Hello,

We sell travel cameras and small drones under our own brand, and have them made under contract. Our next product is a folding camera quadcopter that can also carry a small taped carton under its belly, for customers who film on a trip and sometimes send something light to a neighbour or a boat. We plan 300,000 a year.

It must lift 0.2 kg, packing included. The goods measure up to 180 x 130 x 55 mm. With the box on but empty it should hover for 0.38 hours at about 110 W. Our chargers are made for 11.4 V lithium packs, so please keep to that voltage. Customers change the battery outdoors, without tools.

Without the parcel the aircraft should weigh under 850 g. Folded, with its propellers on, it has to go into our bag's pocket, 230 x 120 x 95 mm.

The camera records steady 4K video. It must look straight down and 20 degrees above the horizon, and also film upright pictures for phones.

It flies in dry weather from 0 to 40 °C, and must survive a level landing at 2 m/s without the parcel. The battery has to pass UN 38.3 and IEC 62133.

We aim at a factory cost below 300 US dollars with battery and without the remote control. Please don't spend that money on things that only some customers use.

The maker is a general consumer electronics contractor. It has machining, sheet metal, plastics, casting, powder metal, rubber, board assembly and finishing, either in house or at regular suppliers, and can buy motors, cells, optics and packaging.

Regards,
Product management

---

**Lift and energy**

I start from the hover. I allow 734 g for the aircraft and 85 g for an empty carton, so four rotors carry 819 g, or 8.0 N. With a full 0.2 kg parcel it is 934 g, or 9.2 N.

Rotor diameter decides the battery. At 211 mm each disc has 0.035 m². The ideal power at 2.0 N a rotor is 2.0^1.5 / √(2 × 1.225 × 0.035) ≈ 10 W, so 39 W for four. With an assumed 40% from battery to air, and 10 W for electronics, that makes about 107 W. Propellers of 150 mm would be easier to stow, but ideal power rises with 211/150, to 55 W, and the total to about 147 W. The same pack would then last 18 minutes instead of 24. I keep 211 mm.

The energy needed is 110 W × 0.38 h = 41.8 Wh. Three cells of 3.83 Ah give 43.7 Wh at the 11.4 V that the chargers want. They weigh 198 g. Hovering takes 9.6 A, and the cells may give 7 × 3.83 = 27 A.

Each motor is a bought 2008 outrunner, rated at 0.04 N m, with 0.068 at peak. Hovering fully loaded takes 2.3 N a rotor. At a figure of merit of 0.6 that is about 20 W, or 0.032 N m at some 5,900 rpm. Thrust grows in step with torque, so I estimate 2.9 N a rotor at the rated torque, 1.25 times the loaded weight in all, and 4.9 N at the peak, 2.1 times. The propeller sits directly on the bell, so there is no reducer.

**Two pairs of arms that fold past each other**

The motors stand 275 mm apart in front and 238 mm behind, so fixed arms are out. If all four arms swung level, the rear motors would end up standing beside the shoulders, where the body is already 83 mm wide. With a 25.5 mm pod on each side that makes 134 mm, and the pocket has 120. So the front arms swing back 115 degrees along the top of the sides, and the rear arms roll half a turn on a level, skewed axis and end underneath, pointing forward. The front pods then rest over scoops in the cover's tail. A rigid propeller centred on the folded front motor would stick out 100 mm behind, so the blades fold too, each on a 3 mm rivet.

In the open position the front and rear discs are only 4 mm apart in plan, but the rear pair runs 21.5 mm lower.

Lift does nothing to turn a vertical front hinge. Motor reaction does, with 0.068 N m at most, and so does drag. Two face cams press the arm against its stop. The spring (1.1 mm wire, 8.6 mm mean diameter, two coils) has 11.4 N/mm and is squeezed 4.1 mm, so it pushes with 47 N. The ramp rises 1.3 mm in 20 degrees: 47 × 1.3 / 0.349 ≈ 0.17 N m. That leaves 0.10 N m, or about 1 N of drag at the rotor. Whether drag at full speed stays below that has to be worked out.

The rear hinge is the harder one, since lift turns it: 4.9 N × 100 mm = 0.49 N m at the peak. I choose the direction of folding so that lift drives the arm into its stop. A steel tooth on the shaft meets a steel sleeve at a radius of 5.9 mm with 83 N, which on 2.4 mm² is 35 MPa, and 14 MPa in the hover. Cams like those in front add another 12 MPa. Plastic under such pressure through every flight would creep, so both pieces are steel. The sleeve's screws pass the moment on to the PC-ABS frame, whose creep there is still to be calculated.

A landing at 2 m/s, stopped in an assumed 10 mm, is 20 g, or 144 N. With the centre of gravity between the rotors, about 22 N goes to each front leg and 50 N to each TPU foot under the tail. That holds once all four are down; the legs reach 7 mm lower and touch first. At a front hinge that is 22 N × 110 mm = 2.4 N m over journals 12.2 mm apart, so 200 N each, or 19 MPa on the arm's lower bore. Moist glass-filled nylon breaks at about 100 MPa, so the bore takes that. The first touch, on the legs alone, isn't in this sum; legs and tenons have to be calculated for it.

The front motor wires leave the arm beside its hub and wrap round it with slack. The rear ones pass through the hollow shaft in a PTFE liner, and twist there over the half turn. The front legs are hollow and hold the antennas, clear of the body and the boards in it.

**The parcel**

The goods need 180 x 130 x 55 mm. A carton of 205 x 148 x 69 mm in 1 mm card leaves room for padding. A motor-driven hook would add cost and mass to every aircraft for a job that few customers do. The cost aim decides: two loops of string, tied tight, pass under the carton and hang on hooks at the frame's sides. Turns right round the body would cross the battery, which then couldn't be changed with the parcel on. The hooks stand at x = -22 and 33 mm, 1.2 mm above the folded rear arms and 2.5 mm below the front ones. With 10 N in the string, a hook's root sees about 16 MPa, and PC-ABS yields at about 50. Hands can tie tighter, though, and the root is a sharp corner: it needs a cove, and the pull of a tight knot has to be measured. The carton bears on the two rear feet and a skid near the front of the belly, which tips it 5 degrees.

**Keeping the picture steady**

Electronic stabilising can't turn the picture upright without cropping it, so the camera gets three motorised axes: 20 degrees each way in yaw, -90 to +30 in pitch, -20 to +90 in roll. It hangs on four hollow silicone balls of about 0.6 N/mm. With some 35 g on 2.4 N/mm it floats at about 42 Hz, under half the rotors' 92 Hz. Cast stops beyond the working ranges of pitch and roll keep the unpowered gimbal from winding up its leads.

**Body, heat and processes**

At 300,000 a year the shells are injection moulded: PC-ABS for the body, its V0 grade for the battery, and PA6 with 30% glass for arms and propellers. Walls are 1.2 mm, or 1.5 in the arms, with half a degree to one degree of draft on most faces. Most edges on which mould halves shut lean 3 degrees. Each arm is a channel with its lid welded on, which makes a box that is stiff in twist.

The hinge pins, shafts, sleeves and cams have lobes, ears and slots. Cut from bar they would take several milling set-ups at 600,000 of each a year. The cost aim puts them in metal injection moulding, with only bores, threads, journals and spigots machined. The gimbal's arms and the belly plate are die cast in A380.

Dry weather allows open cooling. A 20 mm fan behind the gimbal blows air past the drive board and out at the tail. The video processor and the radio make 3.5 W, which goes through pads into the belly plate. A carton covers that plate, so the chips' temperature with a parcel on needs a calculation for 40 °C.

**Assembly and service**

Once the tail lens and the front windows are in the frame, each rear hinge goes in, followed by its arm, and then the front arms with their hinges. All arms come with their motors. The fan follows from above, main board and belly plate from below, then the drive board with the flight controller, the gimbal, the nose sensors and the cover with its ten screws. Battery and propellers come last. Two screws free the cover under each motor and give access to the motor's screws. The arm lids are welded, so a broken wire in an arm costs an arm.

**Check**

- 0.2 kg: thrust is 1.25 times the loaded weight at the motors' rated torque and 2.1 times at the peak, by estimate. To be tested, since the carton lies partly under the discs and will cost thrust.
- Goods of 180 x 130 x 55 mm: met, the inside is about 203 x 146 x 66 mm.
- 0.38 h at 110 W: 43.7 Wh / 110 W = 0.397 h to empty, so the reserve is thin. A pack that has lost 5% gives 0.377 h and misses, so the cells need more capacity. To be tested. The blades' trailing edge is 0.7 mm thick, which costs some efficiency. With the full parcel I expect about 20 minutes to empty.
- 11.4 V: met, 3 × 3.8 V.
- Battery change without tools: met, also with the parcel on, as the string hangs on the frame below the battery.
- Under 850 g: to be weighed. The 734 g is an allowance.
- Pocket: met, about 201 x 104 x 83 mm with the blades folded.
- Camera: upright pictures are met in level flight and missed in a bank to one side. The roll range ends at 90 degrees, so in that position it can correct a bank one way only. Roll has to reach 90 + 20 = 110 degrees and pitch equally far past straight down, with stops and leads to suit. Looking straight down, roll turns about the same line as yaw, so no range corrects a bank there. Yaw has to move between pitch and roll, where it can; whether its motor then clears nose and carton is to be checked. Upward the axis reaches +30 degrees, but at 20 the edge of the nose stands only about 12 degrees above the middle of the picture, so a wide lens sees it: missed. The nose's edge has to move back or up until it leaves even the upright picture, which reaches higher; how far depends on the lens, and the compass above may have to move. Straight down is met without the parcel in a level hover, where the pitch range ends, and missed with the parcel: the lens clears the carton by under 2 mm and sees only card. I see no cheap cure, so I ask the buyer whether that view may be lost while a parcel is on. On the way there the lens's rim passes the card at about 0.7 mm, which a jolt on the soft balls uses up, so the carton has to sit lower. The bought camera module gives 4K. Recording it and picture steadiness are to be tested.
- 0 to 40 °C, dry: to be tested. Nothing is sealed.
- Landing at 2 m/s: to be tested. A tail-first touch is worse, as every 10 N under a rear motor puts about 70 MPa on the hinge tooth.
- UN 38.3 and IEC 62133: to be tested. The pack has a fuse, protection, balancing and a V0 case.
- 300,000 a year: the processes suit it, but it isn't shown. Mould cavities, cycle times and assembly stations have to be planned with the maker.
- 300 dollars: not costed. String, moulded shells and moulded steel serve it. The parts list has to be priced before release.

The carton also covers the downward cameras and height sensors, so landing with a parcel is up to the pilot, and the aircraft then stands on the carton. Sensors that take the card for ground could stop the rotors in the air. The flight software therefore has to ignore them whenever they show no climb after take-off, as a pilot may forget to report the parcel. That rule still has to be written. The aircraft's descent without the sensors has to be tested, also with the radio lost.

The model below doesn't have the changes to the nose, the gimbal's axes and ranges, the string hooks, the carton's seat and the cells yet. They hold up its release, as they alter moulds and castings, and so does the test of the descent with covered sensors, as people could be hurt.

design.py (build123d, millimetres) builds the pieces and their assembly, and ends with product, the parts list, where each made piece names the folder of its shop programs. Its other words: bodies: what moves as one, the first standing still; joins: how the copies of a body hold; joints: a tree, each at 0 in the pose drawn; stops: copies that meet at the end of a range; followers: pushed along until they touch; springs: their two ends; cables: drawn only; order: each copy with the way it comes from, and how far; show: about six seconds of the product at work; yearly: how many are made in a year; spec: the ratings, loads, sizes and flows of such a product; drives: what moves each axis; tools: tool points with their payload; balances: it walks, flies, swims or balances; harnesses: wires and cables with their ends, holds and runs, cut to length. Part 1 of 3:

FILE: design.py
"""Folding camera quadcopter with a taped carton tied under its belly."""
from functools import cache
from math import atan2, cos, degrees, hypot, inf, pi, radians, sin, tan

from build123d import *


# Body sizes count from the belly under the middle of the rotors: x to the nose, y to the left. Outlines give the left half.
BELLY = 82.2  # over the carton's lowest edge
WALL, DRAFT, PLAY = 1.2, 1, 0.2
COVE, SHUT_OFF = WALL / 2, 3  # radius of the mouldings' inside corners, and the lean of edges along which a mould's halves meet
SIDES = (1, -1)
PILOT, BOSS, CLEAR, WELL = 1.6, 4.2, 2.2, 4.3  # for the 2 mm screws
SMALL_PILOT, SMALL_CLEAR = 1.25, 1.8  # for the 1.6 mm screws

# Middle frame
WAIST = [(-66, 16), (-62.5, 24.5), (-54, 27.5), (-38, 29.5), (40, 29.5), (51, 21), (59.5, 19)]
KEEL = [(-64, 14), (-61, 20.5), (-53, 23.3), (-38, 24.5), (38, 24.5), (48, 19), (58.8, 18.3)]
HEAD = [(36, 24), (49, 41.5), (79, 41.5), (105, 38.5), (127, 22)]
KEEL_Z, BILGE_Z, WAIST_Z, SHOULDER_Z, JAW_Z, CHIN_Z, HEAD_Z = 2, 12, 26, 28, 32.1, 37, 48
STEP_X, NOTCH_X, CHIN_X = 39.2, 74.36, (89, 109)
GIMBAL_BAY = (79, 135, -21, 21)
VENT_Z, VENT_PITCH, VENTS = 6.5, 3.6, 5
INLET_PITCH, INLETS = 4, 5
PORT_X, PORT_LONG, PORT_TOP, FLAP_HIGH = -19, 15, 10.6, 10
STUD_X, STUD_D = 15.5, 1.6  # anchors the strap of each port flap
TAIL_LAMP_WIDE, TAIL_LAMP_TOP = 24, 8
WING = [(-55, 25.6), (-27, 28.2), (-34.5, 41.5), (-49, 41.5)]
WING_Z = 23.2
COVER_SCREWS = [(-57.5, 20.5), (-30.5, 24.5), (33, 24.5)]
COVER_SEAT = 24.2
CHIN_SCREWS = [(81, 32), (97, 30)]
CHIN_SEAT = 44
CLIP_X, CLIP_Y, CLIP_Z = (-14, 1), 26.2, 18.5
NOSE_RIBS = (10.5, 16)
HORN_X, HORN_WIDE, HORN_Y, HORN_Z = (-22, 33), 6, (31.1, 32.9), (24.2, 25.9, 28.9)  # string hooks between the folded arms: inner face of the lip and outer face of the shelf; underside, seat and tip
HATCH = [(52, 30), (55, 26), (82, 26), (87, 31), (87, 39), (52, 39)]
HATCH_THICK, HATCH_WELL, HATCH_CHAMFER = 1, 1.4, 0.25
GATE_X, GATE_POCKET = 70, (3.6, 1.6)  # takes the vestige of each hinge cover's gate

# Top cover and battery. Roof rows: x, half width and height of the back, height of the flank at y = 45
ROOF = [(-68, 13, 48.5, 27), (-38, 21, 58, 34), (0, 20, 59.5, 44), (36, 20, 60.5, 48.5), (66, 20, 60, 50), (100, 18, 57, 49), (129, 14, 51.3, 46.5)]
SCOOP = [(-80, 21.5), (-60, 13.3), (-48.5, 16.5), (-40.5, 30), (-40.5, 50), (-80, 50)]
LEDGE_Z = 31
BAY_X = (-38, 37.5)
TONGUE = [(30, 23.5), (50, 16.5), (66, 15.8)]
BAY_Z, TONGUE_Z = WAIST_Z + WALL, 42.2
CELL, CELL_FOAM, LINER_TOP = (70, 45, 9.2), (42, 0.6, 22), 51
CELL_X, CELL_Z = -0.8, BAY_Z + 1
TAB_X, TAB = CELL_X + CELL[0] / 2, (0.2, 6)  # strips that join the cells in series
LATCH_X, LATCH_Y, LATCH_Z, LATCH_AXLE, LATCH_SWING = -5, 25.7, 33, 13, 4
CATCH_Z = WAIST_Z - WALL  # underside of the rib that each hook holds
HOOK_OUT, HOOK_RAMP = 1, 2.8  # the ramp starts in the middle of the lever, at 30 degrees
LATCH_SPRING = dict(wire=0.45, outer=4, active_coils=3, free_length=6, fitted_length=4.4)
KEY_X = 46
BLADE_X, BLADES, BLADE_PITCH = 59, 10, 2.5

# Heat plate and downward sensors
PLATE_SCREWS = [(-57.5, 15.5), (-7.5, 19.5), (35, 19.5)]
FAN_SCREW = (53.5, 13.5)
PLATE_TOP, PLATE_SEAT, LONG_SEAT = 3.2, 6.5, 5
FIN_Y = (8.5, 11.8, 15)
SONAR_X, DOWN_CAMERA_X = (-28.5, -5.5), (-48, 29)
FOOT = (-49, 13)
FOOT_HIGH = 11.6
FAN_Z, FAN_SIDE, FAN_DEEP, FAN_SEAT = 15, 20, 6, 21

# Boards: height of the underside, and screws
BOARD = 1
MAIN_Z, DRIVE_Z, FLIGHT_Z, BLADE_BOARD_Z, GIMBAL_BOARD_Z, COMPASS_Z, PACK_BOARD_Z, RECEIVER_Z = 7.5, 15.5, 20, 39.5, 47, 44, 51.5, 27.5
MAIN_TOP = MAIN_Z + BOARD
MAIN_OUTLINE = [(-61, 13), (-59, 19), (-38, 22.3), (38, 22.3), (44, 19.2)]
DRIVE_OUTLINE = [(-39, 9), (-31, 21.8), (0, 21.8), (2, 23.5), (28, 23.5), (30, 21.8), (42, 21.8), (47, 17)]
DRIVE_SCREWS = [(7, 20.5), (7, -20.5), (-34.5, -9)]
FLIGHT_X, FLIGHT_SIZE, PIN_ROW_X, ROW_PINS, ROW_PITCH = -12, (33, 34), 14.5, 20, 1.27
FLIGHT_GAP, FLEX_THICK, FLEX_LEG = FLIGHT_Z - DRIVE_Z - BOARD, 0.1, 3.5
GEL_D, GEL_MOUNTS, INERTIA_PLATE = 3.4, [(-14.6, 14.9), (14.6, 14.9)], (16, 24, 2)  # 10 g on 0.75 N/mm: the inertial units float at about 43 Hz
BLADE_BOARD = [(54, 15.5), (66, 15.5), (70, 20.2), (77, 20.2), (77, 13.9), (69, 13.9)]
BLADE_BOARD_SCREW = (73.5, 17)
GIMBAL_BOARD = (78, 101, -22.5, 22.5)
GIMBAL_BOARD_SCREW = (90.5, 19.5)
COMPASS_X, COMPASS_SIZE = 118, (10, 18)
PACK_BOARD = [(36, 19.2), (49.5, 14.6), (63, 13.8)]
PACK_SCREW = (51, 10.3)
RECEIVER_SCREW, RECEIVER_SHEET = (-43.5, 14), 0.3
TAIL_RIB = (-62, 8)  # ribs of frame and cover hold the rear tabs of the receiver's shield between them
LAMP_BOARD = (6, 9)
CAN, CAN_SHEET = (28, 15, 2.6), 0.2
MAIN_CANS = [(16, 13), (16, -13)]
CHIP_SIDES, CHIP_HIGH = (8, 5), 0.9  # processor and radio, one in the middle of each can
CAN_PAD, CHIP_PAD = (20, 10, 0.5), (8, 8, round(CAN[2] - CAN_SHEET - CHIP_HIGH, 1))

# Wire pads and sockets, those for the arms on the left side
FRONT_PADS, REAR_PADS = [(28.5, y) for y in (4.5, 9.5, 14.5)], [(x, 12) for x in (11, 16, 21)]
LAMP_PADS, POWER_PAD, BUS_PADS = [(28.5, 18.2), (28.5, 20.2)], (43.5, 2.4), [(38.5, -4.8), (38.5, -3)]
BLADE_LEAD, BLADE_BUS = (64, 2.3), [(64, -9.2), (64, -7.4)]
CELL_LEADS, TAP_LEADS = [(45, 7.5), (45, -7.5)], [(41, -1.2), (41, 1.2)]
LINK_X, LINK_Y, RIBBON_Y, EYE_PLUG_Y = -19.3, -16.5, 9, 11.5
AERIAL_SOCKET, VIDEO_SOCKET = (40.2, 17.7), (81.5, 0)

# Arms, each from its hinge along x
ARM_WIDE, ARM_WALL, POD_D, MOTOR_SINK, DECK = 10, 1.5, 25.5, 3.5, 1.5
POD_BLEND = 18.5  # from the motor's axis; folded, the front blends end behind the cover's flanks
FRONT_HINGE, FRONT_ANGLE, FRONT_FOLD = (58, 31, 32.6), 65, 115
FRONT_POD, FRONT_BEAM_Y, FRONT_HIGH, FRONT_ROOT_HIGH, FRONT_POD_HIGH = (116.5, 2.5), -5.5, 16.5, 13.9, 9.4
GUSSET = [(21, -0.5), (4.5, 12), (-1, 12)]
LEG_AT, LEG_LONG, LEG_LEAN, LEG_SECTION = (116.5, -3.5), 46.5, 10, (11, 9)
LEG_OUT = 1.5  # outboard of its tenon, so that the leg folds in behind the rear barrel
TENON, COAX_SLOT = (7, 6.4, 5.4), 1.6  # through the pod cover into a socket in the arm
REAR_HINGE, REAR_ANGLE, REAR_AXIS, REAR_FOLD = (-39, 36.5, 15.5), 129, 63.8, 180
REAR_POD, REAR_HIGH, REAR_POD_TOP = (108.5, 3), 15, 5
REAR_SPLIT = WALL - REAR_HIGH / 2
SKID_DEEP = 4.5
POD_SEAM, POD_SCREW_R, FRONT_POD_SCREWS, REAR_POD_SCREWS = 14, 8.6, (55, 155), (55, 270)
POD_SEAT, POD_BOSS = 0.2, 1.2  # over the arm's rim: seat of the screw heads, and where the cover's bosses meet the arm's
FRONT_CLIP, REAR_CLIP = (34, FRONT_BEAM_Y, 6), (76, 0, -1)
FRONT_BUNDLE, REAR_BUNDLE = 3.9, 2.4

# Hinges: face cams on a coil spring, with PTFE grease on cams, ears, journals, shims and clips
CAM_D, CAM_BORE, CAM_THICK, CAM_LIFT, CAM_RAMP, CAM_EAR = 10, 7.15, 2, 1.3, 20, (12, 2.4)
CAM_GAP = 1.6  # more than the lift: at both stops the cams stay on their ramps, and press the arm home with 0.17 N m
CAM_TRACKS = (4.2, 4.35)  # where the rear cams' inner track ends and their outer track begins
HINGE_SPRING = dict(wire=1.1, outer=9.7, active_coils=2, free_length=11.1, fitted_length=7)
PIN_D, JOURNAL_D, JOURNAL, PIN_BORE, SHIM, SHIM_D, LEAD_IN = 7, 10.2, 1.8, 4.6, 0.5, 11.6, 0.4
FRONT_FIT, REAR_FIT = 0.08, 0.05  # off both journals of pin and shaft
SPIGOT_D, FOOT_SPIGOT, TOP_SPIGOT = 5, 2.2, 3
FLANGE = [(41, 29), (44, 23.5), (68, 22.5), (76, 29), (76, 35), (73.5, 41.3), (49.3, 41.3)]
FLANGE_Z, PEG = HEAD_Z - WALL, (73.3, 31.5)
FLANGE_TOP = FLANGE_Z + CAM_THICK + WALL
FRONT_CAM_Z = FLANGE_Z - JOURNAL - CAM_GAP - FRONT_HINGE[2]
HUB_FLOOR = FRONT_CAM_Z - CAM_THICK - HINGE_SPRING["fitted_length"]
HUB_FACE, HUB_END, BARREL_FACE, BARREL_END, BARREL_D = -3, 4.6, -3.3, -16, 16.4  # along the rear axis
SHAFT_CAM, SLOT_END, SLEEVE_END, SLEEVE_D, SLEEVE_SCREW = -6.8, -11.8, -19.7, 13.8, -6.2
BARREL_SCREW, BARREL_FLAT = 2.5, BARREL_D / 2 - 0.35  # its length, and the seat of its head: the tip ends short of the shaft's journal
SLEEVE_FLOOR = SHAFT_CAM - CAM_GAP - CAM_THICK - HINGE_SPRING["fitted_length"]
SHAFT_END = SLEEVE_END - 1.75
SHAFT_LINER = (4.15, 4.75, 20)  # pressed in, and standing out of both mouths
TOOTH_WIDE, TOOTH_END = 2.5, -4.8
EAR_Y, EAR_Z, EAR_D, EAR_THICK = 10, -14.5, 4.8, 2
LUG = (4.4, 2.4, 4.6, 2.6)  # width, inner and outer height, end

# Motors and propellers
MOTOR_BASE, BELL_D, BELL_Z, BELL_SEAM, MOTOR_HIGH, SHAFT_D = 21.5, 24.8, 4, 12.5, 16, 3
MOTOR_BOLTS, MOTOR_BOLT_ANGLES, SEAT_BOLT = 8, (90, 210, 330), 7
PROP_D, PROP_PITCH, PIVOT, PIVOT_D = 211, 76, 10.5, 3
SEAT_THICK, HOOK_Z, HUB_Z, ROOT_Z, ROOT_THICK = 1.5, 3.6, 5.6, 7.1, 2.4
WASHER = (3.2, 6.4, 0.5)  # a wave spring that holds each blade down on the hub, drawn flat at its fitted height
CAP_Z = ROOT_Z + ROOT_THICK + WASHER[2]
AEROFOIL = [(13, 6, 2.2), (18, 7.5, 2.2), (26, 15, 1.9), (38, 21.5, 1.7), (52, 21, 1.5), (70, 17.5, 1.3), (88, 13.5, 1.2), (99, 10, 1.1), (PROP_D / 2, 5, 1)]  # radius, chord, thickness
HUB_WIDE, BLADE_SWING = 9.4, (-130, 131)
BLADE_NOSE, BLADE_EDGE = 0.3, 0.7
RIVET_TAIL, RIVET_BORE, RIVET_ROLL, RIVET_WASHER = 2, 1.3, (2.9, 0.3), (2.2, 5, 0.3)
PROP_SPRING = dict(wire=0.5, outer=6, active_coils=2, free_length=6.5, fitted_length=HUB_Z - SEAT_THICK)
COLLAR_D, COLLAR_HIGH = PROP_SPRING["outer"] - 2 * PROP_SPRING["wire"] + 0.2, 1  # grips the spring's end coil
ROTOR_ANGLES, ROTOR_HANDS = (10, 28, 53, 119), (-1, 1, 1, -1)  # front left, front right, rear left, rear right; 1 is anticlockwise

GIMBAL = (92, 0, 18)
GIMBAL_MOTOR_D, GIMBAL_MOTOR_HIGH, GIMBAL_BOLT = 14, 7, 4.5
DAMPERS = [(85.5, 13), (98.5, 13)]
DAMPER_D, DAMPER_NECK, DAMPER_WALL = 8.8, 6.2, 0.5  # 30 Shore A, 0.6 N/mm each: the gimbal floats at about 42 Hz, under half the rotors' speed
DAMPING_Z, DAMPING_THICK = 42, 1
YOKE_TOP, YOKE_LEFT, YOKE_RIGHT, YOKE_CRANK, CAST = DAMPING_Z - GIMBAL_MOTOR_HIGH - GIMBAL[2], 17.5, -19.6, 1.8, 1.3
PITCH_BEARING, BEARING_FLANGE = (3, 7, 3), (8.1, 0.8)  # F683
PIVOT_SHOULDER, PIVOT_THREAD, ACCESS_D = 4, 3, 3.5
LEFT_CHEEK, RIGHT_CHEEK, PIVOT_SEAT = YOKE_LEFT - GIMBAL_MOTOR_HIGH, -17.3, -19.2  # outer faces of the pitch frame
LENS_Y, CAMERA_BACK = -4, -3.2  # the camera balances the pitch motor about the yaw axis, and the roll motor about the pitch axis
ROLL_SEAT = CAMERA_BACK - GIMBAL_MOTOR_HIGH
CAMERA, BEZEL_NOSE, MODULE_Z, CAMERA_PAD = (21, 18, 11), 4.7, 3, (5, 10, 0.5)
VIDEO_HOLE, VIDEO_HOLE_D = (5.7, 6.3), 2
# Cast stops beyond the controller's ranges keep the unpowered gimbal from winding up its leads
PITCH_LEDGE, PITCH_QUADRANT = 3.7, (6.4, 2.6, 2)  # the yoke's ledge over the axis; radius, half the neck and thickness of the quadrant that meets it
ROLL_LUGS, ROLL_LUG, ROLL_WEB = (69, 221), (8, 3, 4.4), 3.7  # angles up from the left; radius, width and length; reach of the web that they meet

# Forward cameras
EYE_Y, EYE_Z, EYE_X, EYE_D, BAR_X = 31, 42.3, 117.5, 7, 103.5
BAR_SCREW, BAR_Z = (110.5, 22.5), 44.5

# Carton, from the middle of its bottom
CARTON, CARD, CARTON_TILT = (205, 148, 69), 1, 5
CARTON_AT, PARCEL_WAY = (17.3, 0, -72.85), 300
FLAP_GAP = 3
TAPE_WIDE, TAPE_THICK, STRING_D = 50, 0.1, 0.8


def both(half):
    return [(x, -y) for x, y in half] + half[::-1]


def pairs(*places):
    return [(x, side * y) for x, y in places for side in SIDES]


def handed(points, side):
    return [(x, side * y) for x, y in points]


def handed_x(points, side):
    return [(side * x, z) for x, z in points]


def both_x(half, middle=0):
    return [(middle + x, z) for x, z in half + handed_x(half[::-1], -1)]


def rect(x0, x1, y0, y1):
    return [(x0, y0), (x1, y0), (x1, y1), (x0, y1)]


def around(x, y, long, wide):
    return rect(x - long / 2, x + long / 2, y - wide / 2, y + wide / 2)


def polar(r, angle, centre=(0, 0)):
    return centre[0] + r * cos(radians(angle)), centre[1] + r * sin(radians(angle))


def rim(points, z=0, r=0, inset=0):
    """A closed outline at height z with corners of radius r, moved inward by inset."""
    corners = [Vector(x, y, z) for x, y in points]
    if sum(a.cross(b).Z for a, b in zip(corners, corners[1:] + corners[:1])) < 0:
        corners.reverse()
    arcs = []
    for k, p in enumerate(corners):
        a, b = (p - corners[k - 1]).normalized(), (corners[(k + 1) % len(corners)] - p).normalized()
        turn = atan2(a.cross(b).Z, a.dot(b))
        inward = Vector(0, 0, 1).cross(a + b).normalized()
        p = p + inward * (inset / cos(turn / 2))
        way = 1 if turn > 0 else -1
        radius = max(r - way * inset, 0.2) if r else 0
        run = radius * abs(tan(turn / 2))
        arcs.append((p - a * run, p + inward * (way * radius * (1 / cos(turn / 2) - 1)), p + b * run))
    edges = []
    for k, arc in enumerate(arcs):
        edges += [Edge.make_line(arcs[k - 1][2], arc[0])] + ([Edge.make_three_point_arc(*arc)] if r else [])
    return Wire(edges)


def stack(*rims):
    return Solid.make_loft(list(rims), ruled=True)


def prism(points, z0, z1, r=0, draft=DRAFT, inset=0):
    """An outline drawn from z0 to z1, narrowing by the draft."""
    if not draft:
        return Solid.extrude(Face(rim(points, z0, r, inset)), (0, 0, z1 - z0))
    low, high = rim(points, z0, r, inset), rim(points, z1, r, inset + abs(z1 - z0) * tan(radians(draft)))
    if r:
        return stack(low, high)
    walls = [Face(Wire.make_polygon([a @ 0, a @ 1, b @ 1, b @ 0])) for a, b in zip(low.edges(), high.edges())]
    return Solid(Shell([Face(low), *walls, Face(high)]))


def coved(room, way=1, r=COVE, over=-inf):
    """A room rounded where its walls meet its ceiling (1) or its floor (-1), above the height over."""
    edges = [edge for face in room.faces() if way * face.normal_at().Z > 0.5 and face.center().Z > over for edge in face.edges()]
    return room.solid().fillet(r, [edge for edge in edges if edges.count(edge) == 1])


def inside_corners(piece, where):
    """The edges at which two faces meet in a notch, chosen by where their middles lie."""
    sides = {}
    for face in piece.faces():
        for edge in face.edges().filter_by(lambda edge: where(edge @ 0.5)):
            sides.setdefault(edge, []).append(face.normal_at(edge @ 0.5))
    return ShapeList(edge for edge, normals in sides.items() if normals[0].get_angle(normals[-1]) > 45 and normals[0].cross(normals[-1]).dot(edge % 0.5) < 0)


def slab(x0, x1, y0, y1, z0, z1):
    return prism(rect(x0, x1, y0, y1), z0, z1, draft=0)


def across(points, y0, y1, r=0, draft=0):
    """A side outline (x, z) drawn from y0 to y1."""
    return Plane.XZ * prism(points, -y0, -y1, r, draft)


def along(points, x0, x1, r=0, draft=0, inset=0):
    """A cross section (y, z) drawn from x0 to x1."""
    return Plane.YZ * prism(points, x0, x1, r, draft, inset)


def rod(start, way, d, long, draft=0):
    plane = Plane(start, z_dir=way)
    return Solid.make_cone(d / 2, d / 2 - long * tan(radians(draft)), long, plane) if draft else Solid.make_cylinder(d / 2, long, plane)


def post(at, z0, z1, d, draft=0):
    return rod((*at, z0), (0, 0, z1 - z0), d, abs(z1 - z0), draft)


def foot(at, z, way, d, r=COVE):
    """The cove round a boss of diameter d that stands on (1) or hangs from (-1) a wall at height z."""
    centre = (d / 2 + 0.95 * r, 0.95 * r)
    a, b, c, corner = [Vector(x, 0, way * high) for x, high in (*[polar(r, angle, centre) for angle in (180, 225, 270)], (d / 2 - r / 2, -r / 2))]
    section = Wire([Edge.make_three_point_arc(a, b, c), Edge.make_line(c, corner), Edge.make_line(corner, a)])
    return Pos(*at, z) * Solid.revolve(Face(section), 360, Axis.Z)


def bore(at, mouth, end, d, lead=0.3):
    """A hole and its chamfer."""
    return [post(at, mouth, end, d), post(at, mouth, mouth + (2 * lead if end > mouth else -2 * lead), d + 2 * lead, 45)]


def rib(a, b, z0, z1, thick=1.15):
    place = Pos(*a) * Rot(0, 0, degrees(atan2(b[1] - a[1], b[0] - a[0])))
    return place * prism(rect(0, hypot(b[0] - a[0], b[1] - a[1]), -thick / 2, thick / 2), z0, z1, draft=0.55)


def turned(profile):
    """A solid of revolution about z from its (radius, z) profile."""
    return Solid.revolve(Face(Wire.make_polygon([(r, 0, z) for r, z in profile])), 360, Axis.Z)


def other_hand(piece):
    with BuildPart() as part:
        add(piece)
        mirror(about=Plane.XZ, mode=Mode.REPLACE)
    return part.part


def rear_axis(side):
    """z runs outward along the rear hinge, and x points up."""
    x, y, z = REAR_HINGE
    return Plane((x, side * y, z), x_dir=(0, 0, 1), z_dir=(*polar(1, side * REAR_AXIS), 0)).location


SLEEVE_EAR = tuple((rear_axis(1) * Pos(0, EAR_Y, EAR_Z)).position)[:2]
EAR_SEAT = REAR_HINGE[2] - EAR_THICK / 2
CUT, KEEP = Mode.SUBTRACT, Mode.INTERSECT
ON_FACE = (Align.CENTER, Align.CENTER, Align.MIN)
CENTRE = (0, 0)


# ---- Body
@cache
def tub(inset):
    """The hull from the belly up; a room runs out through both open ends."""
    levels = [rim(both(KEEL), KEEL_Z, 3, inset * 1.1), rim(both(WAIST), BILGE_Z, 3.6, 0.6 + inset * 1.05), rim(both(WAIST), WAIST_Z, 3.6, inset)]
    return stack(*levels, rim(both(WAIST), JAW_Z + 3 if inset else SHOULDER_Z + 0.6, 3.6, inset - (0.16 if inset else 0.05)))


@cache
def head(inset):
    """Shoulders and nose, with the chin rising over the gimbal."""
    with BuildPart() as part:
        add(prism(both(HEAD), HEAD_Z + inset, SHOULDER_Z + inset, 3, inset=inset))
        add(across([(CHIN_X[0] - 5, SHOULDER_Z - 2.25 + inset * 1.1), (CHIN_X[1] - inset / 4, CHIN_Z + inset), (140, CHIN_Z + inset), (140, 20)], -50, 50), mode=CUT)
        bay = prism(rect(*GIMBAL_BAY), 20, CHIN_Z + inset, 4, 2, -inset)
        add(bay if inset else coved(bay), mode=CUT)
    return part.part


def belly_opening():
    """Room for the main board and the heat plate."""
    return prism(both(KEEL), KEEL_Z - 1, MAIN_TOP, 3, SHUT_OFF, WALL * 1.1 - 0.15)


def lower_notches():
    """Seats of the two port flaps and of the tail lens."""
    ports = [prism(around(PORT_X, side * 27, PORT_LONG + 0.3, 12), 0, PORT_TOP, draft=SHUT_OFF) for side in SIDES]
    return [*ports, prism(around(-65, 0, 10, TAIL_LAMP_WIDE), 0, TAIL_LAMP_TOP, draft=SHUT_OFF)]


def over_rim():
    """All that lies above the frame's stepped rim."""
    return across([(-150, WAIST_Z), (STEP_X, WAIST_Z), (STEP_X + 0.6, JAW_Z), (NOTCH_X, JAW_Z), (NOTCH_X + 0.8, HEAD_Z), (200, HEAD_Z), (200, 120), (-150, 120)], -100, 100)


def vents():
    slots = []
    for side in SIDES:
        for k in range(VENTS):
            z, y = VENT_Z + k * VENT_PITCH, 15.6 + 0.45 * k
            slots.append(along([(side * y, z), (side * (y + 5), z + 1), (side * (y + 5.2), z + 3.4), (side * (y + 0.2), z + 2.4)], -68, -60.3, draft=1))
    return slots


def inlets():
    return [along(around((k - INLETS // 2) * INLET_PITCH, FAN_Z, 2.8, 18), 61, 57, draft=1) for k in range(INLETS)]


def eye_bores():
    return [rod((EYE_X + 3, side * EYE_Y, EYE_Z), (-1, 0, 0), EYE_D, 13, 1) for side in SIDES]


def trough(r, at, top, flare=0.15):
    """A U-shaped section on the rear axis, flaring up to top."""
    ends = [Vector(0, -r, at), Vector(top, -r - flare, at), Vector(top, r + flare, at), Vector(0, r, at)]
    return Wire([Edge.make_three_point_arc(ends[3], (-r, 0, at), ends[0]), *[Edge.make_line(a, b) for a, b in zip(ends, ends[1:])]])


def barrel_seat(side, reach=0.2, top=9):
    return rear_axis(side) * stack(*[trough(SLEEVE_D / 2 + 0.04, at, top, top * tan(radians(SHUT_OFF))) for at in (BARREL_FACE + reach, BARREL_END - 2.5)])


def hatch_recess(side, grow=0):
    """The seat of a hinge cover, with its gate pocket."""
    seat, pocket = [coved(prism(handed(plan, side), SHOULDER_Z - 1, SHOULDER_Z + HATCH_THICK + grow, r, 0, -grow), r=0.4) for plan, r in ((HATCH, 2), (around(GATE_X, HATCH[1][1], *GATE_POCKET), 0.6))]
    return seat + pocket


def wing_notch(side):
    return prism(rect(WING[0][0], WING[1][0], side * 25.4, side * 42), WING_Z, WAIST_Z + 1, draft=-3)


def tail_rib(side, root, end):
    x, y = TAIL_RIB
    return rib((x, side * y), (WAIST[0][0], side * y), root, end)


@cache
def frame_fittings():
    """Bosses, ribs, wire clips and the hinge seat inside the left half."""
    with BuildPart() as part:
        for at in [*PLATE_SCREWS, DRIVE_SCREWS[0]]:
            add([post(at, MAIN_TOP - 1, DRIVE_Z, BOSS + 0.2, DRAFT), rib(at, (at[0] + 2 * (at[0] < -50), 32), KEEL_Z, DRIVE_Z - 1)])
        add([post(FAN_SCREW, MAIN_TOP - 1, FAN_SEAT, BOSS + 0.3, DRAFT), rib(FAN_SCREW, (FAN_SCREW[0], 21), KEEL_Z, FAN_SEAT - 1)])
        for at in COVER_SCREWS:
            add([post(at, KEEL_Z, COVER_SEAT, BOSS + 0.2, 0.55), rib(at, (at[0], 32), KEEL_Z, COVER_SEAT - 1, 1.3)])
        for span in ((EAR_Y, 3.8), (-3.8, -12)):  # cradle for the sleeve's inner end
            add(rib(*[tuple((rear_axis(1) * Pos(0, y, BARREL_END)).position)[:2] for y in span], KEEL_Z, EAR_SEAT - 0.3, 1.5))
        add([post(SLEEVE_EAR, MAIN_TOP - 1, EAR_SEAT, EAR_D + 0.3, DRAFT), rib(SLEEVE_EAR, COVER_SCREWS[1], KEEL_Z, EAR_SEAT - 0.6, 1.4)])
        for x in CLIP_X:
            add(rib((x, CLIP_Y - 2.7), (x, 32), KEEL_Z, CLIP_Z + 1.5, 1.5))
            add(prism(around(x, CLIP_Y, 3, REAR_BUNDLE), CLIP_Z - REAR_BUNDLE / 2, CLIP_Z + 4, draft=-0.6), mode=CUT)
        pad = SHOULDER_Z + HATCH_THICK + WALL
        add(prism(HATCH, pad + COVE, SHOULDER_Z + 0.9, 2, -42, -1.1) - coved(prism(both(HEAD), HEAD_Z, pad, 3, inset=WALL), -1))
        add([post(FRONT_HINGE[:2], SHOULDER_Z + 1, JAW_Z + 0.3, SHIM_D + 2.2, 2), post(PEG, SHOULDER_Z + 1, JAW_Z - 0.6, 7.6, 2)])
        add(post(FRONT_HINGE[:2], JAW_Z, JAW_Z + 1, SHIM_D + 0.1, -10), mode=CUT)  # locates the shim
        add([rib(FRONT_HINGE[:2], end, SHOULDER_Z + 0.7, JAW_Z - 0.3, 1.4) for end in ((FRONT_HINGE[0], 18.5), (FRONT_HINGE[0], 43), PEG)])
        add([post(PEG, SHOULDER_Z + 1, FLANGE_Z, BOSS, 0.55), rib(PEG, CHIN_SCREWS[0], SHOULDER_Z + 1, CHIN_SEAT - 2)])
        for at in CHIN_SCREWS:
            add([post(at, SHOULDER_Z + 0.7, CHIN_SEAT, WELL + 2.6, 0.7), rib((at[0], 20.5), (at[0], 43), SHOULDER_Z + 0.7, CHIN_SEAT - 3)])
        add(rib((GIMBAL_BOARD_SCREW[0], 20.5), (GIMBAL_BOARD_SCREW[0], 43), SHOULDER_Z + 0.7, CHIN_SEAT - 3))
        add(post(BLADE_BOARD_SCREW, SHOULDER_Z + 0.7, BLADE_BOARD_Z, BOSS + 0.2, DRAFT))
        add(rib((61, 5), (68.5, 5), SHOULDER_Z + 0.7, BLADE_BOARD_Z))
        add([rib((114, y), (130, y), CHIN_Z, HEAD_Z - 2) for y in NOSE_RIBS])
        add(tail_rib(1, TAIL_LAMP_TOP - 1, RECEIVER_Z + BOARD - RECEIVER_SHEET - PLAY) - (over_rim() - tub(WALL + 2 * PLAY)))
        add(tub(WALL / 2) + head(WALL / 2), mode=KEEP)
    return part.part


@cache
def frame_outriggers():
    """The left rear barrel with the seat of its screw, the hood of the left forward camera, and the left string hooks."""
    with BuildPart() as part:
        add(rear_axis(1) * Solid.extrude(Face(trough(BARREL_D / 2, BARREL_END, WING_Z - REAR_HINGE[2])), (0, 0, -BARREL_END)))
        add(rear_axis(1) * across([(-9, BARREL_FACE - 0.1), (9, BARREL_FACE + 0.1), (9, 1), (-9, 1)], -10, 10), mode=CUT)
        seat = Pos(0, -BARREL_FLAT, SLEEVE_SCREW) * Rot(0, 0, -0.6) * Rot(90, 0, 180)  # runs out under the barrel
        add(rear_axis(1) * seat * Solid.extrude(Face(trough(WELL / 2, 0, 4)), (0, 0, 1)), mode=CUT)
        add(rod((104, EYE_Y, EYE_Z), (1, 0, 0), 9.4, EYE_X - 104, 1))
        for x in HORN_X:  # a shelf, and a lip that keeps the string on it
            edge = HORN_WIDE / 2
            add(prism(rect(x - edge, x + edge, 28, HORN_Y[1]), HORN_Z[1], HORN_Z[0], 0.6))
            add(prism(rect(x - edge + 0.2, x + edge - 0.2, HORN_Y[0], HORN_Y[1] - 0.2), HORN_Z[0] + 0.5, HORN_Z[2], 0.6))
        add([tub(WALL / 2), head(WALL / 2)], mode=CUT)
    return part.part


@cache
def make_barrel_cap_left():
    """The wing over a rear hinge: it closes the sleeve's seat, and stands clear of sleeve and arm."""
    with BuildPart() as part:
        add(prism(WING, WING_Z, WAIST_Z, 1, 3))
        add(rear_axis(1) * along(rect(-SLEEVE_D / 2 - 0.1, SLEEVE_D / 2 + 0.1, -8.4, BARREL_FACE - 0.2), 8, 3.5, draft=DRAFT))
        add(rear_axis(1) * post(CENTRE, BARREL_FACE, BARREL_END, SLEEVE_D + 2 * PLAY), mode=CUT)
    return part.part


def make_barrel_cap_right():
    return other_hand(make_barrel_cap_left())


@cache
def frame_moulding():
    with BuildPart() as part:
        add([tub(0), head(0)])
        fillet(inside_corners(part.part, lambda at: WAIST_Z < at.Z < JAW_Z), COVE)
        add([tub(WALL), coved(head(WALL), -1)], mode=CUT)
        add(over_rim(), mode=CUT)
        add([frame_fittings(), frame_fittings().mirror(Plane.XZ)])
        for x0, x1 in ((PEG[0] - 7, HATCH[3][0] - 1), (GIMBAL_BOARD_SCREW[0] - 0.8, HEAD[-1][0])):  # roots of the head's ribs and bosses
            fillet(inside_corners(part.part, lambda at: x0 < at.X < x1), COVE / 2)
        add([frame_outriggers(), frame_outriggers().mirror(Plane.XZ)])
        add([post(at, CHIN_Z + 0.5, z, BOSS + 0.2, DRAFT) for screw, z in ((GIMBAL_BOARD_SCREW, GIMBAL_BOARD_Z), (BAR_SCREW, BAR_Z)) for at in pairs(screw)])
        add(rib((DRIVE_SCREWS[2][0], -32), (DRIVE_SCREWS[2][0], 32), KEEL_Z, DRIVE_Z - 3, 1.4) & tub(WALL / 2))
        add([post(DRIVE_SCREWS[2], MAIN_TOP - 1, DRIVE_Z, BOSS + 0.2, DRAFT), post((COMPASS_X, 0), CHIN_Z + 0.5, COMPASS_Z, BOSS + 0.2, DRAFT)])
        add([belly_opening(), *lower_notches()], mode=CUT)
        add([*vents(), *inlets(), *eye_bores(), *map(barrel_seat, SIDES)], mode=CUT)
        add([wing_notch(side) - tub(WALL + 0.1) for side in SIDES], mode=CUT)
        add([hatch_recess(side) for side in SIDES], mode=CUT)
        add([post(GIMBAL[:2], CHIN_Z - 1, CHIN_Z + 2, GIMBAL_MOTOR_D + 4), *[post(at, CHIN_Z - 1, CHIN_Z + 2, DAMPER_NECK) for at in pairs(*DAMPERS)]], mode=CUT)
        add(prism(rect(69.5, 76.5, -9, 9), SHOULDER_Z - 1, SHOULDER_Z + 2, 1, 0), mode=CUT)  # way for the gimbal's leads
        seats = [(pairs(*COVER_SCREWS), COVER_SEAT), (DRIVE_SCREWS, DRIVE_Z), (pairs(BLADE_BOARD_SCREW), BLADE_BOARD_Z), (pairs(GIMBAL_BOARD_SCREW), GIMBAL_BOARD_Z),
                 (pairs(BAR_SCREW), BAR_Z), ([(COMPASS_X, 0)], COMPASS_Z), (pairs(FAN_SCREW), FAN_SEAT)]
        add([post(at, z, z - 5.8, PILOT + 0.06, 0.6) for places, z in seats for at in places], mode=CUT)
        add([post(at, MAIN_TOP, MAIN_TOP + 5.5, PILOT + 0.06, 0.6) for at in pairs(*PLATE_SCREWS, FAN_SCREW)], mode=CUT)
        add([post(at, EAR_SEAT, EAR_SEAT - 4.8, PILOT + 0.06, 0.6) for at in pairs(SLEEVE_EAR)], mode=CUT)
        for at in pairs(*CHIN_SCREWS):
            add([post(at, CHIN_SEAT - WALL, SHOULDER_Z - 0.5, WELL, -0.7), post(at, CHIN_SEAT, CHIN_SEAT - 2, CLEAR)], mode=CUT)
        for at in pairs(FRONT_HINGE[:2]):  # socket for the hinge pin's foot
            add([post(at, JAW_Z - FOOT_SPIGOT, SHOULDER_Z - 0.5, 7.4, -2), *bore(at, JAW_Z, JAW_Z - 3, SPIGOT_D + 0.05)], mode=CUT)
        add([post(at, FLANGE_Z, FLANGE_Z - 3, CLEAR) for at in pairs(PEG)] + [post(at, SHOULDER_Z, SHOULDER_Z + 7.2, SMALL_PILOT + 0.1, 0.6) for at in pairs(PEG)], mode=CUT)
        add([post(at, SHOULDER_Z, SHOULDER_Z + HATCH_THICK + HATCH_WELL, 5.6, 2) for at in pairs(PEG)], mode=CUT)
    return part.part


def bilge(side):
    """The middle of a port: x to the nose, z into the hull."""
    lean = degrees(atan2(WAIST[3][1] - 0.6 - KEEL[3][1], BILGE_Z - KEEL_Z))
    turn = Rot(0, 0, 90 - 90 * side)
    return Pos(PORT_X, side * KEEL[3][1], KEEL_Z) * turn * Rot(90 - lean, 0, 0) * Pos(0, FLAP_HIGH / 2 + PLAY) * turn


def frame_holes():
    """Mouth and size of the holes for the barrel screws and for the port flaps' studs."""
    barrels = [(rear_axis(side) * Pos(0, -side * BARREL_D / 2, SLEEVE_SCREW) * Rot(-90 * side, 0, 0), 2.1) for side in SIDES]
    return barrels + [(bilge(side) * Pos(STUD_X, 0), STUD_D) for side in SIDES]


@cache
def make_middle_frame():
    with BuildPart() as part:
        add(frame_moulding())
        add([mouth * post(CENTRE, -0.5, 2, d) for mouth, d in frame_holes()], mode=CUT)
    return part.part


@cache
def roof(inset):
    """The arched back with its bevelled flanks, shared by the cover and the battery."""
    sections = []
    for x, half, top, flank in ROOF:
        sections.append(Plane.YZ * rim([(-45, 5), (45, 5), (45, flank), (half, top), (-half, top), (-45, flank)], x, 4, inset))
    return Solid.make_loft(sections)


def battery_bay(grow):
    x0, x1 = BAY_X
    return [prism(rect(x0, x1, -40, 40), BAY_Z - grow, 70, 0, -0.6, -grow), prism(both(TONGUE), TONGUE_Z - grow, 70, 2, -0.6, -grow)]


@cache
def cover_humps(inset):
    """Tail and head of the top cover, outside or inside."""
    with BuildPart() as tail:
        add(prism(both(WAIST[:4] + [(-30, WAIST[3][1])]), WAIST_Z - inset, 65, 3.6, inset=inset))
        add([coved(prism(handed(SCOOP, side), LEDGE_Z - inset, 66, 7, -4, -inset), -1, COVE + inset) for side in SIDES], mode=CUT)
    with BuildPart() as part:
        add([tail.part, prism(both(HEAD), HEAD_Z - inset, 65, 3, 3, inset)])
        add(roof(inset), mode=KEEP)
        if inset:
            add([*battery_bay(inset), slab(BAY_X[0] - inset, 0, -40, 40, 20, BAY_Z)], mode=CUT)
    return part.part


def cover_rooms():
    """The hollows of tail and head, with their corners rounded."""
    tail, nose = cover_humps(WALL * 0.99).solids().sort_by(Axis.X)
    ends = [room.edges().filter_by(lambda edge: abs((edge % 0.5).Z) > 0.9 and edge.length > 8).sort_by(Axis.X)[:count] for room, count in ((tail, 2), (nose, 4))]
    return [coved(room.fillet(0.8, edges), r=0.5, over=LEDGE_Z) for room, edges in zip((tail, nose), ends)]


@cache
def make_top_cover():
    # Held by its ten screws and the two hinge pins, without edge clips
    with BuildPart() as cradle:
        add(battery_bay(WALL))
        add(prism(rect(BAY_X[0] - 1, 80, -WAIST[3][1], WAIST[3][1]), WAIST_Z, 65, inset=0.05), mode=KEEP)
        add(roof(WALL / 2), mode=KEEP)
        add(slab(-50, 0, -40, 40, BAY_Z, 70), mode=CUT)
    with BuildPart() as part:
        add(cover_humps(0))
        add(cover_rooms(), mode=CUT)
        add(cradle.part)
        for at in pairs(*COVER_SCREWS):
            add(post(at, COVER_SEAT, LEDGE_Z - 0.5 if at[0] < BAY_X[0] else BAY_Z - 0.5, WELL + 2.2, -DRAFT))
        for places, z in ((pairs(*CHIN_SCREWS), CHIN_SEAT), (pairs(RECEIVER_SCREW), RECEIVER_Z + BOARD)):
            add([post(at, z, 62, BOSS - 0.2, -0.55) & roof(WALL / 2) for at in places])
            add([post(at, z, z + 6, PILOT) for at in places], mode=CUT)
        add([tail_rib(side, 53, RECEIVER_Z + BOARD) & cover_humps(WALL / 2) for side in SIDES])
        for x, y in pairs(FRONT_HINGE[:2]):  # a ribbed socket holds the top of each hinge pin
            z = FLANGE_TOP + PLAY
            add((post((x, y), z, 62, SPIGOT_D + 3, -DRAFT) + rib((x, y - 7), (x, y + 7), 62, z + 0.5, 1.3) + rib((x - 7, y), (x + 7, y), 62, z + 0.5, 1.3)) & roof(WALL / 2))
            add(bore((x, y), z, z + TOP_SPIGOT, SPIGOT_D + 0.1), mode=CUT)
        add([slab(x - 0.45, x + 0.45, -20, 20, WAIST_Z - 0.7, WAIST_Z + 0.1) for x in range(-21, 28, 15)])
        add([slab(BAY_X[0] + 2, BAY_X[1] - 2, y - 0.45, y + 0.45, WAIST_Z - 0.7, WAIST_Z + 0.1) for y in (-13, 0, 13)])
        add([coved(room, -1, 0.5) for room in battery_bay(0)], mode=CUT)
        add([post(at, COVER_SEAT + WALL, LEDGE_Z + 1, WELL, -DRAFT) for at in pairs(*COVER_SCREWS)], mode=CUT)
        add([post(at, COVER_SEAT, WAIST_Z, CLEAR) for at in pairs(*COVER_SCREWS)], mode=CUT)
        add([prism(around(LATCH_X, side * (LATCH_Y + 1.85), 22, 1.1), CATCH_Z, WAIST_Z + 0.1, draft=0) for side in SIDES])
        for side in SIDES:  # a chamfered slot for each hook
            slot = around(LATCH_X, side * (LATCH_Y - 0.3), 9, 3.2)
            add([prism(slot, WAIST_Z - 1, BAY_Z + 1, draft=0), prism(slot, BAY_Z - 0.7, BAY_Z + 0.1, draft=-30)], mode=CUT)
        add(prism(around(BLADE_X, 0, 6.6, 28.6), TONGUE_Z - 2, TONGUE_Z + 1, draft=0), mode=CUT)
    return part.part


def make_heat_plate():
    with BuildPart() as part:
        add(prism(both(KEEL), PLATE_TOP, KEEL_Z, 3, 2, WALL * 1.1 + 0.1))
        for y in FIN_Y:
            add([prism(rect(-38, 46 - y / 2, side * y - 0.7, side * y + 0.7), KEEL_Z, 0, 0.5, 4) for side in SIDES])
        add(prism(rect(50, 57, -9, 9), KEEL_Z, 0, 1.5, 8))  # skid
        add([post((x, 0), KEEL_Z, 0.3, 13.4, 8) for x in SONAR_X] + [post((x, 0), KEEL_Z, 0.8, 9, 8) for x in DOWN_CAMERA_X])
        add([prism(around(*at, 22, 11), PLATE_TOP, MAIN_Z - CAN[2] - 0.5, 1, 5) for at in MAIN_CANS])
        for places, top, seat in ((pairs(*PLATE_SCREWS), MAIN_Z, PLATE_SEAT), (pairs(FAN_SCREW), MAIN_TOP, LONG_SEAT)):
            add([post(at, PLATE_TOP, top, 6.6, 2) for at in places])
            add([post(at, seat, -1, 4, -2) for at in places] + [post(at, seat, top, 2.6, 2) for at in places], mode=CUT)
        add([post((x, 0), PLATE_TOP, 0, 10.4, -3) for x in SONAR_X] + [post((x, 0), PLATE_TOP, 0, 5.4, -12) for x in DOWN_CAMERA_X], mode=CUT)
        add([post((x + dx, y), PLATE_TOP, KEEL_Z, 2.6) for x, y in pairs(FOOT) for dx in (-3.4, 3.4)], mode=CUT)
    return part.part


def make_rear_foot():
    with BuildPart() as part:
        add(stack(rim(around(0, 0, 11, 5.4), 0, 2), rim(around(0, 0, 6.5, 3.4), -FOOT_HIGH, 1.4)))
        add(prism(around(0, 0, 3.4, 2.4), 0, -8, 0.6, 3), mode=CUT)
        with Locations((-3.4, 0), (3.4, 0)):
            Cylinder(1.25, PLATE_TOP - KEEL_Z, align=ON_FACE)
    return part.part


@cache
def make_hinge_cover_left():
    with BuildPart() as part:
        extrude(Face(rim(HATCH, 0, 2, 0.15)), HATCH_THICK, dir=(0, 0, 1))
        chamfer(part.edges().group_by(Axis.Z)[-1], HATCH_CHAMFER)
        add(post(PEG, HATCH_THICK, HATCH_THICK + HATCH_WELL, 5.3, 2))
        add([post(PEG, 0, HATCH_WELL, 3.4, 2), post(PEG, 0, 3, SMALL_CLEAR)], mode=CUT)
    return part.part


def make_hinge_cover_right():
    return other_hand(make_hinge_cover_left())


def make_port_flap():
    """Lies on the bilge: x to the nose, z into the hull. Two beads catch behind the wall, a strap keeps it, and a nail lifts its lip."""
    end = PORT_LONG / 2 + 0.8
    with BuildPart() as part:
        add(prism(around(0, 0, 2 * end, FLAP_HIGH), 0, -0.9, 1, 3))
        for side in SIDES:
            x = PORT_LONG / 2 - 0.3
            add(across(handed_x([(x - 1.1, 0), (x, 0), (x, 1.3), (x + 0.45, 1.6), (x - 0.2, 2.4), (x - 1.1, 2.4)], side), -1.8, 1.8))
        add(across([(0.5 - end, 0), (-end, 0), (-end - 1.6, -0.7), (-end - 1.6, -1.5), (0.5 - end, -0.9)], -2.5, 2.5))
        add(prism(rect(end - 2, STUD_X + 1.6, -1.6, 1.6), 0, -0.8, 1.2, 3))
        with Locations((STUD_X, 0)):
            add(turned([(0, 0), (STUD_D / 2, 0), (STUD_D / 2, 1.3), (STUD_D / 2 + 0.35, 1.3), (0.5, 2.6), (0, 2.6)]))
    return part.part


def make_tail_lens():
    with BuildPart() as part:
        add(prism(around(-65, 0, 10, TAIL_LAMP_WIDE), 0, TAIL_LAMP_TOP, draft=SHUT_OFF, inset=0.05))
        add(tub(0), mode=KEEP)
        add([tub(WALL), belly_opening()], mode=CUT)
    return part.part


def make_fan_bracket():
    """A saddle over the fan, with two ears on the frame's bosses."""
    top = FAN_Z + FAN_SIDE / 2 - FAN_SEAT
    with BuildPart() as part:
        add(coved(prism(around(0, 0, FAN_DEEP + 2.8, FAN_SIDE + 2.4), 0, top + 1, 1.4), r=WALL))
        add(prism(around(0, 0, 5.4, 2 * FAN_SCREW[1] + 5.4), 0, WALL, 2))
        fillet(part.edges().filter_by(Axis.X).filter_by_position(Axis.Z, WALL - 0.1, WALL + 0.1).sort_by_distance((0, 0, 0))[:2], COVE / 2)
        add(coved(prism(around(0, 0, FAN_DEEP + 0.7, FAN_SIDE + 0.1), top, 0, 0.55, -DRAFT), r=0.5), mode=CUT)
        with Locations(*pairs((0, FAN_SCREW[1]))):
            Hole(CLEAR / 2)
    return part.part


def make_camera_bar():
    """A ribbed shelf with a hanging tab for each forward camera."""
    with BuildPart() as part:
        add(prism(both([(BAR_X - CAST, 34.5), (BAR_X, 34.5), (BAR_X, 27), (113.5, 25.5), (113.5, 19), (108.5, 15)]), BAR_Z, BAR_Z + CAST, 0.5, 2))
        add([prism(rect(x, x + 1.3, -17, 17), BAR_Z + CAST, BAR_Z + 3, 0.4, 4) for x in (BAR_X - 1.2, 106.8)])
        add([across([(BAR_X - CAST, BAR_Z), (BAR_X, BAR_Z), (BAR_X, EYE_Z - 3), (BAR_X - 1.2, EYE_Z - 3)], side * (EYE_Y - 3), side * (EYE_Y + 3)) for side in SIDES])
        with Locations(*[(x, y, BAR_Z) for x, y in pairs(BAR_SCREW)]):
            Hole(1.25, 4)
    return part.part


# ---- Battery
def pack_plan():
    x0, x1 = BAY_X
    return rect(x0 + PLAY, x1 - PLAY, -WAIST[3][1], WAIST[3][1])


def pack_step(inset):
    """Side outline of the base's step up to the tongue."""
    x, shelf = BAY_X[1] - PLAY - 0.3 - inset, TONGUE_Z + PLAY
    return [(x - (shelf - BAY_Z) * tan(radians(SHUT_OFF)), BAY_Z + inset), (x, shelf + inset), (120, shelf + inset), (120, -20), (-90, -20)]


def under_pack():
    """All that lies below the base, whose chamfered rear edge clears the cove of the bay."""
    rise = 3 * COVE
    return across([(-90, BAY_Z + rise), (BAY_X[0] + COVE - rise, BAY_Z + rise), (BAY_X[0] + COVE, BAY_Z), *pack_step(0)], -90, 90, COVE)


def under_pack_seam():
    """All that lies below the stepped seam between the battery's shell and its base."""
    return across([(-90, BAY_Z + WALL), *pack_step(WALL)], -90, 90, COVE)


@cache
def pack_body(inset):
    with BuildPart() as part:
        add(prism(pack_plan(), BAY_Z, 65, 1.5, 0.6, inset))
        add(prism(both(TONGUE), TONGUE_Z - 18, 65, 2, 0.6, inset))
        add(roof(inset), mode=KEEP)
    return part.part


def latch_notches():
    return [across(both_x([(8.9, BAY_Z - 3), (8.2, LATCH_Z + 4.6)], LATCH_X), side * 27.5, side * 31, 1.8) for side in SIDES]


def make_battery_shell():
    (front, half), (back, _) = pack_plan()[2:]
    (x0, y0), (x1, y1) = TONGUE[:2]
    room = both([(back, half), (front, half), (front, y0 + (y1 - y0) * (front - x0) / (x1 - x0)), *TONGUE[1:]])
    with BuildPart() as part:
        add(pack_body(0))
        add(coved(prism(room, BAY_Z, 65, 2.4, 0.6, WALL) & roof(WALL)), mode=CUT)
        add([rib((LATCH_X, side * (LATCH_Y - 1)), (LATCH_X, side * 28.7), 60, LATCH_Z + LATCH_AXLE + WALL + PLAY, 1.4) & roof(WALL / 2) for side in SIDES])  # keep the latch axles down
        add([under_pack_seam(), post((KEY_X, 0), 56, 65, 10.3)], mode=CUT)
        add(latch_notches(), mode=CUT)
    return part.part

def make_battery_base():
    shelf, z = TONGUE_Z + PLAY, LATCH_Z + LATCH_AXLE
    with BuildPart() as part:
        add([prism(pack_plan(), BAY_Z, 50, 1.5, 0.6), prism(both(TONGUE), shelf - 1, 50, 2, 0.6, PLAY)])
        add(under_pack_seam(), mode=KEEP)
        add(under_pack(), mode=CUT)
        for side in SIDES:
            add(prism(around(LATCH_X, side * (LATCH_Y - 2.02), CELL_FOAM[0] + 2, WALL), BAY_Z + WALL, LINER_TOP, draft=0.52))  # spring seat, and a flat liner beside the cells
            add([prism(around(LATCH_X + dx, side * (LATCH_Y - 0.05), 1.6, 5.1), BAY_Z + WALL, z + 0.8, draft=0.55) for dx in (-9, 9)])
        fillet(inside_corners(part.part, lambda at: abs(at.X) < 30 and abs(at.Y) < LATCH_Y + 1), 0.5)
        for side in SIDES:
            add(along(both_x([(0.7, z - 0.65), (0.75, z + 3)], side * (LATCH_Y + WALL / 2)), LATCH_X - 11, LATCH_X + 11, 0.6), mode=CUT)
            add(slab(LATCH_X - 4.2, LATCH_X + 4.2, side * (LATCH_Y - 1.32), side * 31, BAY_Z, BAY_Z + WALL + COVE), mode=CUT)
        add(prism(around(CELL_X, 0, CELL[0], CELL[1] - 2), CELL_Z, BAY_Z + WALL, draft=-45), mode=CUT)
        add([post(at, shelf + WALL, PACK_BOARD_Z, BOSS + 0.2, DRAFT) for at in pairs(PACK_SCREW)])
        add([post(at, shelf + WALL + 1, PACK_BOARD_Z, PILOT) for at in pairs(PACK_SCREW)], mode=CUT)
        add(prism(around(BLADE_X, 0, 6.4, 26.4), shelf, shelf + WALL, draft=0), mode=CUT)
    return part.part


def make_battery_latch():
    """A lever hanging from its axle, with a hollow button and a hook: z points out of the battery's side, y up."""
    hook = CATCH_Z - LATCH_Z - PLAY
    tip = hook - 0.3 - HOOK_RAMP
    with BuildPart() as part:
        add(prism(around(0, 0, 16, 8.2), 0, 4.1, 1.6))
        add([slab(-4, 4, hook, LATCH_AXLE, 0, WALL), rod((-9.8, LATCH_AXLE, WALL / 2), (1, 0, 0), WALL, 19.6)])
        add([slab(-8, 8, LATCH_AXLE - 3, LATCH_AXLE, 0, WALL), slab(-9.8, 9.8, LATCH_AXLE, LATCH_AXLE + WALL, 0, WALL)])  # carries the pull out to the bearings
        add([along([(hook, 0), (hook, WALL + HOOK_OUT), (hook - 0.3, WALL + HOOK_OUT), (tip, WALL / 2), (tip, 0)], -4, 4), slab(-3, 3, 5.2, 6.2, WALL, 2.47)])
        add([post((x, 0), 0, 2.9, d, DRAFT) for x, d in ((-5, 3.6), (0, 4.4), (5, 3.6))], mode=CUT)
    return part.part


def make_power_key():
    # Translucent key over the switch and the four charge lamps
    with BuildPart() as part:
        add(turned([(5.6, 0), (6.6, 0), (6.6, 6.6), (5, 6.6), (5, 8.3), (0, 8.3), (0, 2.2), (1.2, 2.2), (1.4, 7), (3.8, 7), (4, 5.6), (5.5, 5.6)]))
    return part.part


# ---- Arms
def pod(at, beam_y, z0, z1, inset=0, draft=DRAFT):
    """The round motor seat and its blend into the beam."""
    start = at[0] - POD_BLEND
    blend = [(start, beam_y + ARM_WIDE / 2 - 0.3), (start, beam_y - ARM_WIDE / 2 + 0.3), (at[0] - 6, beam_y - ARM_WIDE / 2 + 0.3), polar(POD_D / 2 - 0.4, 150, at)]
    return [post(at, z0, z1, POD_D - 2 * inset, draft), prism(blend, z0, z1, 0, draft, inset)]


def pod_room(at, beam_y, z0, z1):
    return [coved(room, r=ARM_WALL / 2) for room in pod(at, beam_y, z0, z1, ARM_WALL)]


def channel(plan, z0, z1):
    return coved(prism(plan, z0, z1, 1, 0.6), r=ARM_WALL / 2)


def beam(x0, x1, y, z0, z1, bevel):
    plan = rect(x0, x1, y - ARM_WIDE / 2, y + ARM_WIDE / 2)
    return stack(rim(plan, z0), rim(plan, z1 - bevel, inset=0.2), rim(plan, z1, inset=0.2 + bevel))


def motor_seat(at, top):
    """Cuts from above: the beam's sloping end, the recess and the bolt holes."""
    holes = [post(polar(MOTOR_BOLTS, a, at), top, top - MOTOR_SINK - DECK, CLEAR) for a in MOTOR_BOLT_ANGLES]
    return [post(at, top, top + 8, POD_D + 1, -42), coved(post(at, top - MOTOR_SINK, top + 1, MOTOR_BASE + 1, -DRAFT), -1, 0.5), *holes]


def pod_screws(at, angles):
    return [polar(POD_SCREW_R, angle, at) for angle in angles]


def pod_bosses(at, angles, rim_z, ceiling):
    return [post(place, ceiling, rim_z + POD_BOSS, 3.8, DRAFT) + foot(place, ceiling, -1, 3.8, ARM_WALL / 4) for place in pod_screws(at, angles)]


def pod_pilots(at, angles, rim_z):
    return [post(place, rim_z + POD_BOSS, rim_z + POD_BOSS + 4.8, SMALL_PILOT + 0.06, 0.6) for place in pod_screws(at, angles)]


def front_arm_rooms():
    """Hollows open to the underside: wire channel, way round the hub, and pod."""
    y0, y1 = FRONT_BEAM_Y - ARM_WIDE / 2 + ARM_WALL, FRONT_BEAM_Y + ARM_WIDE / 2 - ARM_WALL
    (x, y), top = FRONT_POD, FRONT_ROOT_HIGH - 2

    def root(z):
        """The window beside the hub narrows upward."""
        lean, draft = [(z + 1) * tan(radians(angle)) for angle in (SHUT_OFF, 0.6)]
        window = [(7.8 - lean, 7.9 + 0.76 * lean), (7.8 - lean, 14 - lean), (lean - 3.3, 14 - lean), (lean - 3.3, 3)]
        return rim([(9, y0), (30, y0), (30, y1), (20.8, y1), *window, (9, 3)], z, 1, draft)
    with BuildPart() as part:
        add(coved(stack(root(-1), root(top)), r=ARM_WALL / 2))
        add([post(CENTRE, -1, FRONT_HIGH, 12.6, -0.6), foot(CENTRE, top, -1, 12.9)], mode=CUT)
        add(channel(rect(26, x - 20, y0, y1), -1, FRONT_HIGH - ARM_WALL))
        add(channel([(x - 26, y0), (x - 10, y0), (x - 9.2, y - 5), (x - 10, y + 1), (x - 13, y + 1), (x - 17.8, y1 - 0.5), (x - 26, y1 - 0.5)], -1, FRONT_POD_HIGH - 1.1))
        add(pod_room(FRONT_POD, FRONT_BEAM_Y, -1, FRONT_POD_HIGH - MOTOR_SINK - DECK))
        add(prism(around(x + POD_D / 2, y, 8, 7), -1, 3.6, draft=2))
    return part.part


def wire_clip(at, bundle, ceiling):
    """A slotted rib across an arm's channel."""
    x, y, z = at
    wall = rib((x, y - ARM_WIDE / 2 + 1), (x, y + ARM_WIDE / 2 - 1), ceiling, z - bundle)
    return wall - prism(around(x, y, 4, bundle), z + bundle / 2, z - 2 * bundle, draft=-0.6)


def finger_recess():
    face = FRONT_BEAM_Y + ARM_WIDE / 2
    return across(rect(28, 47, 2.5, 7.5), face - 0.6, face + 1, 1, -20)
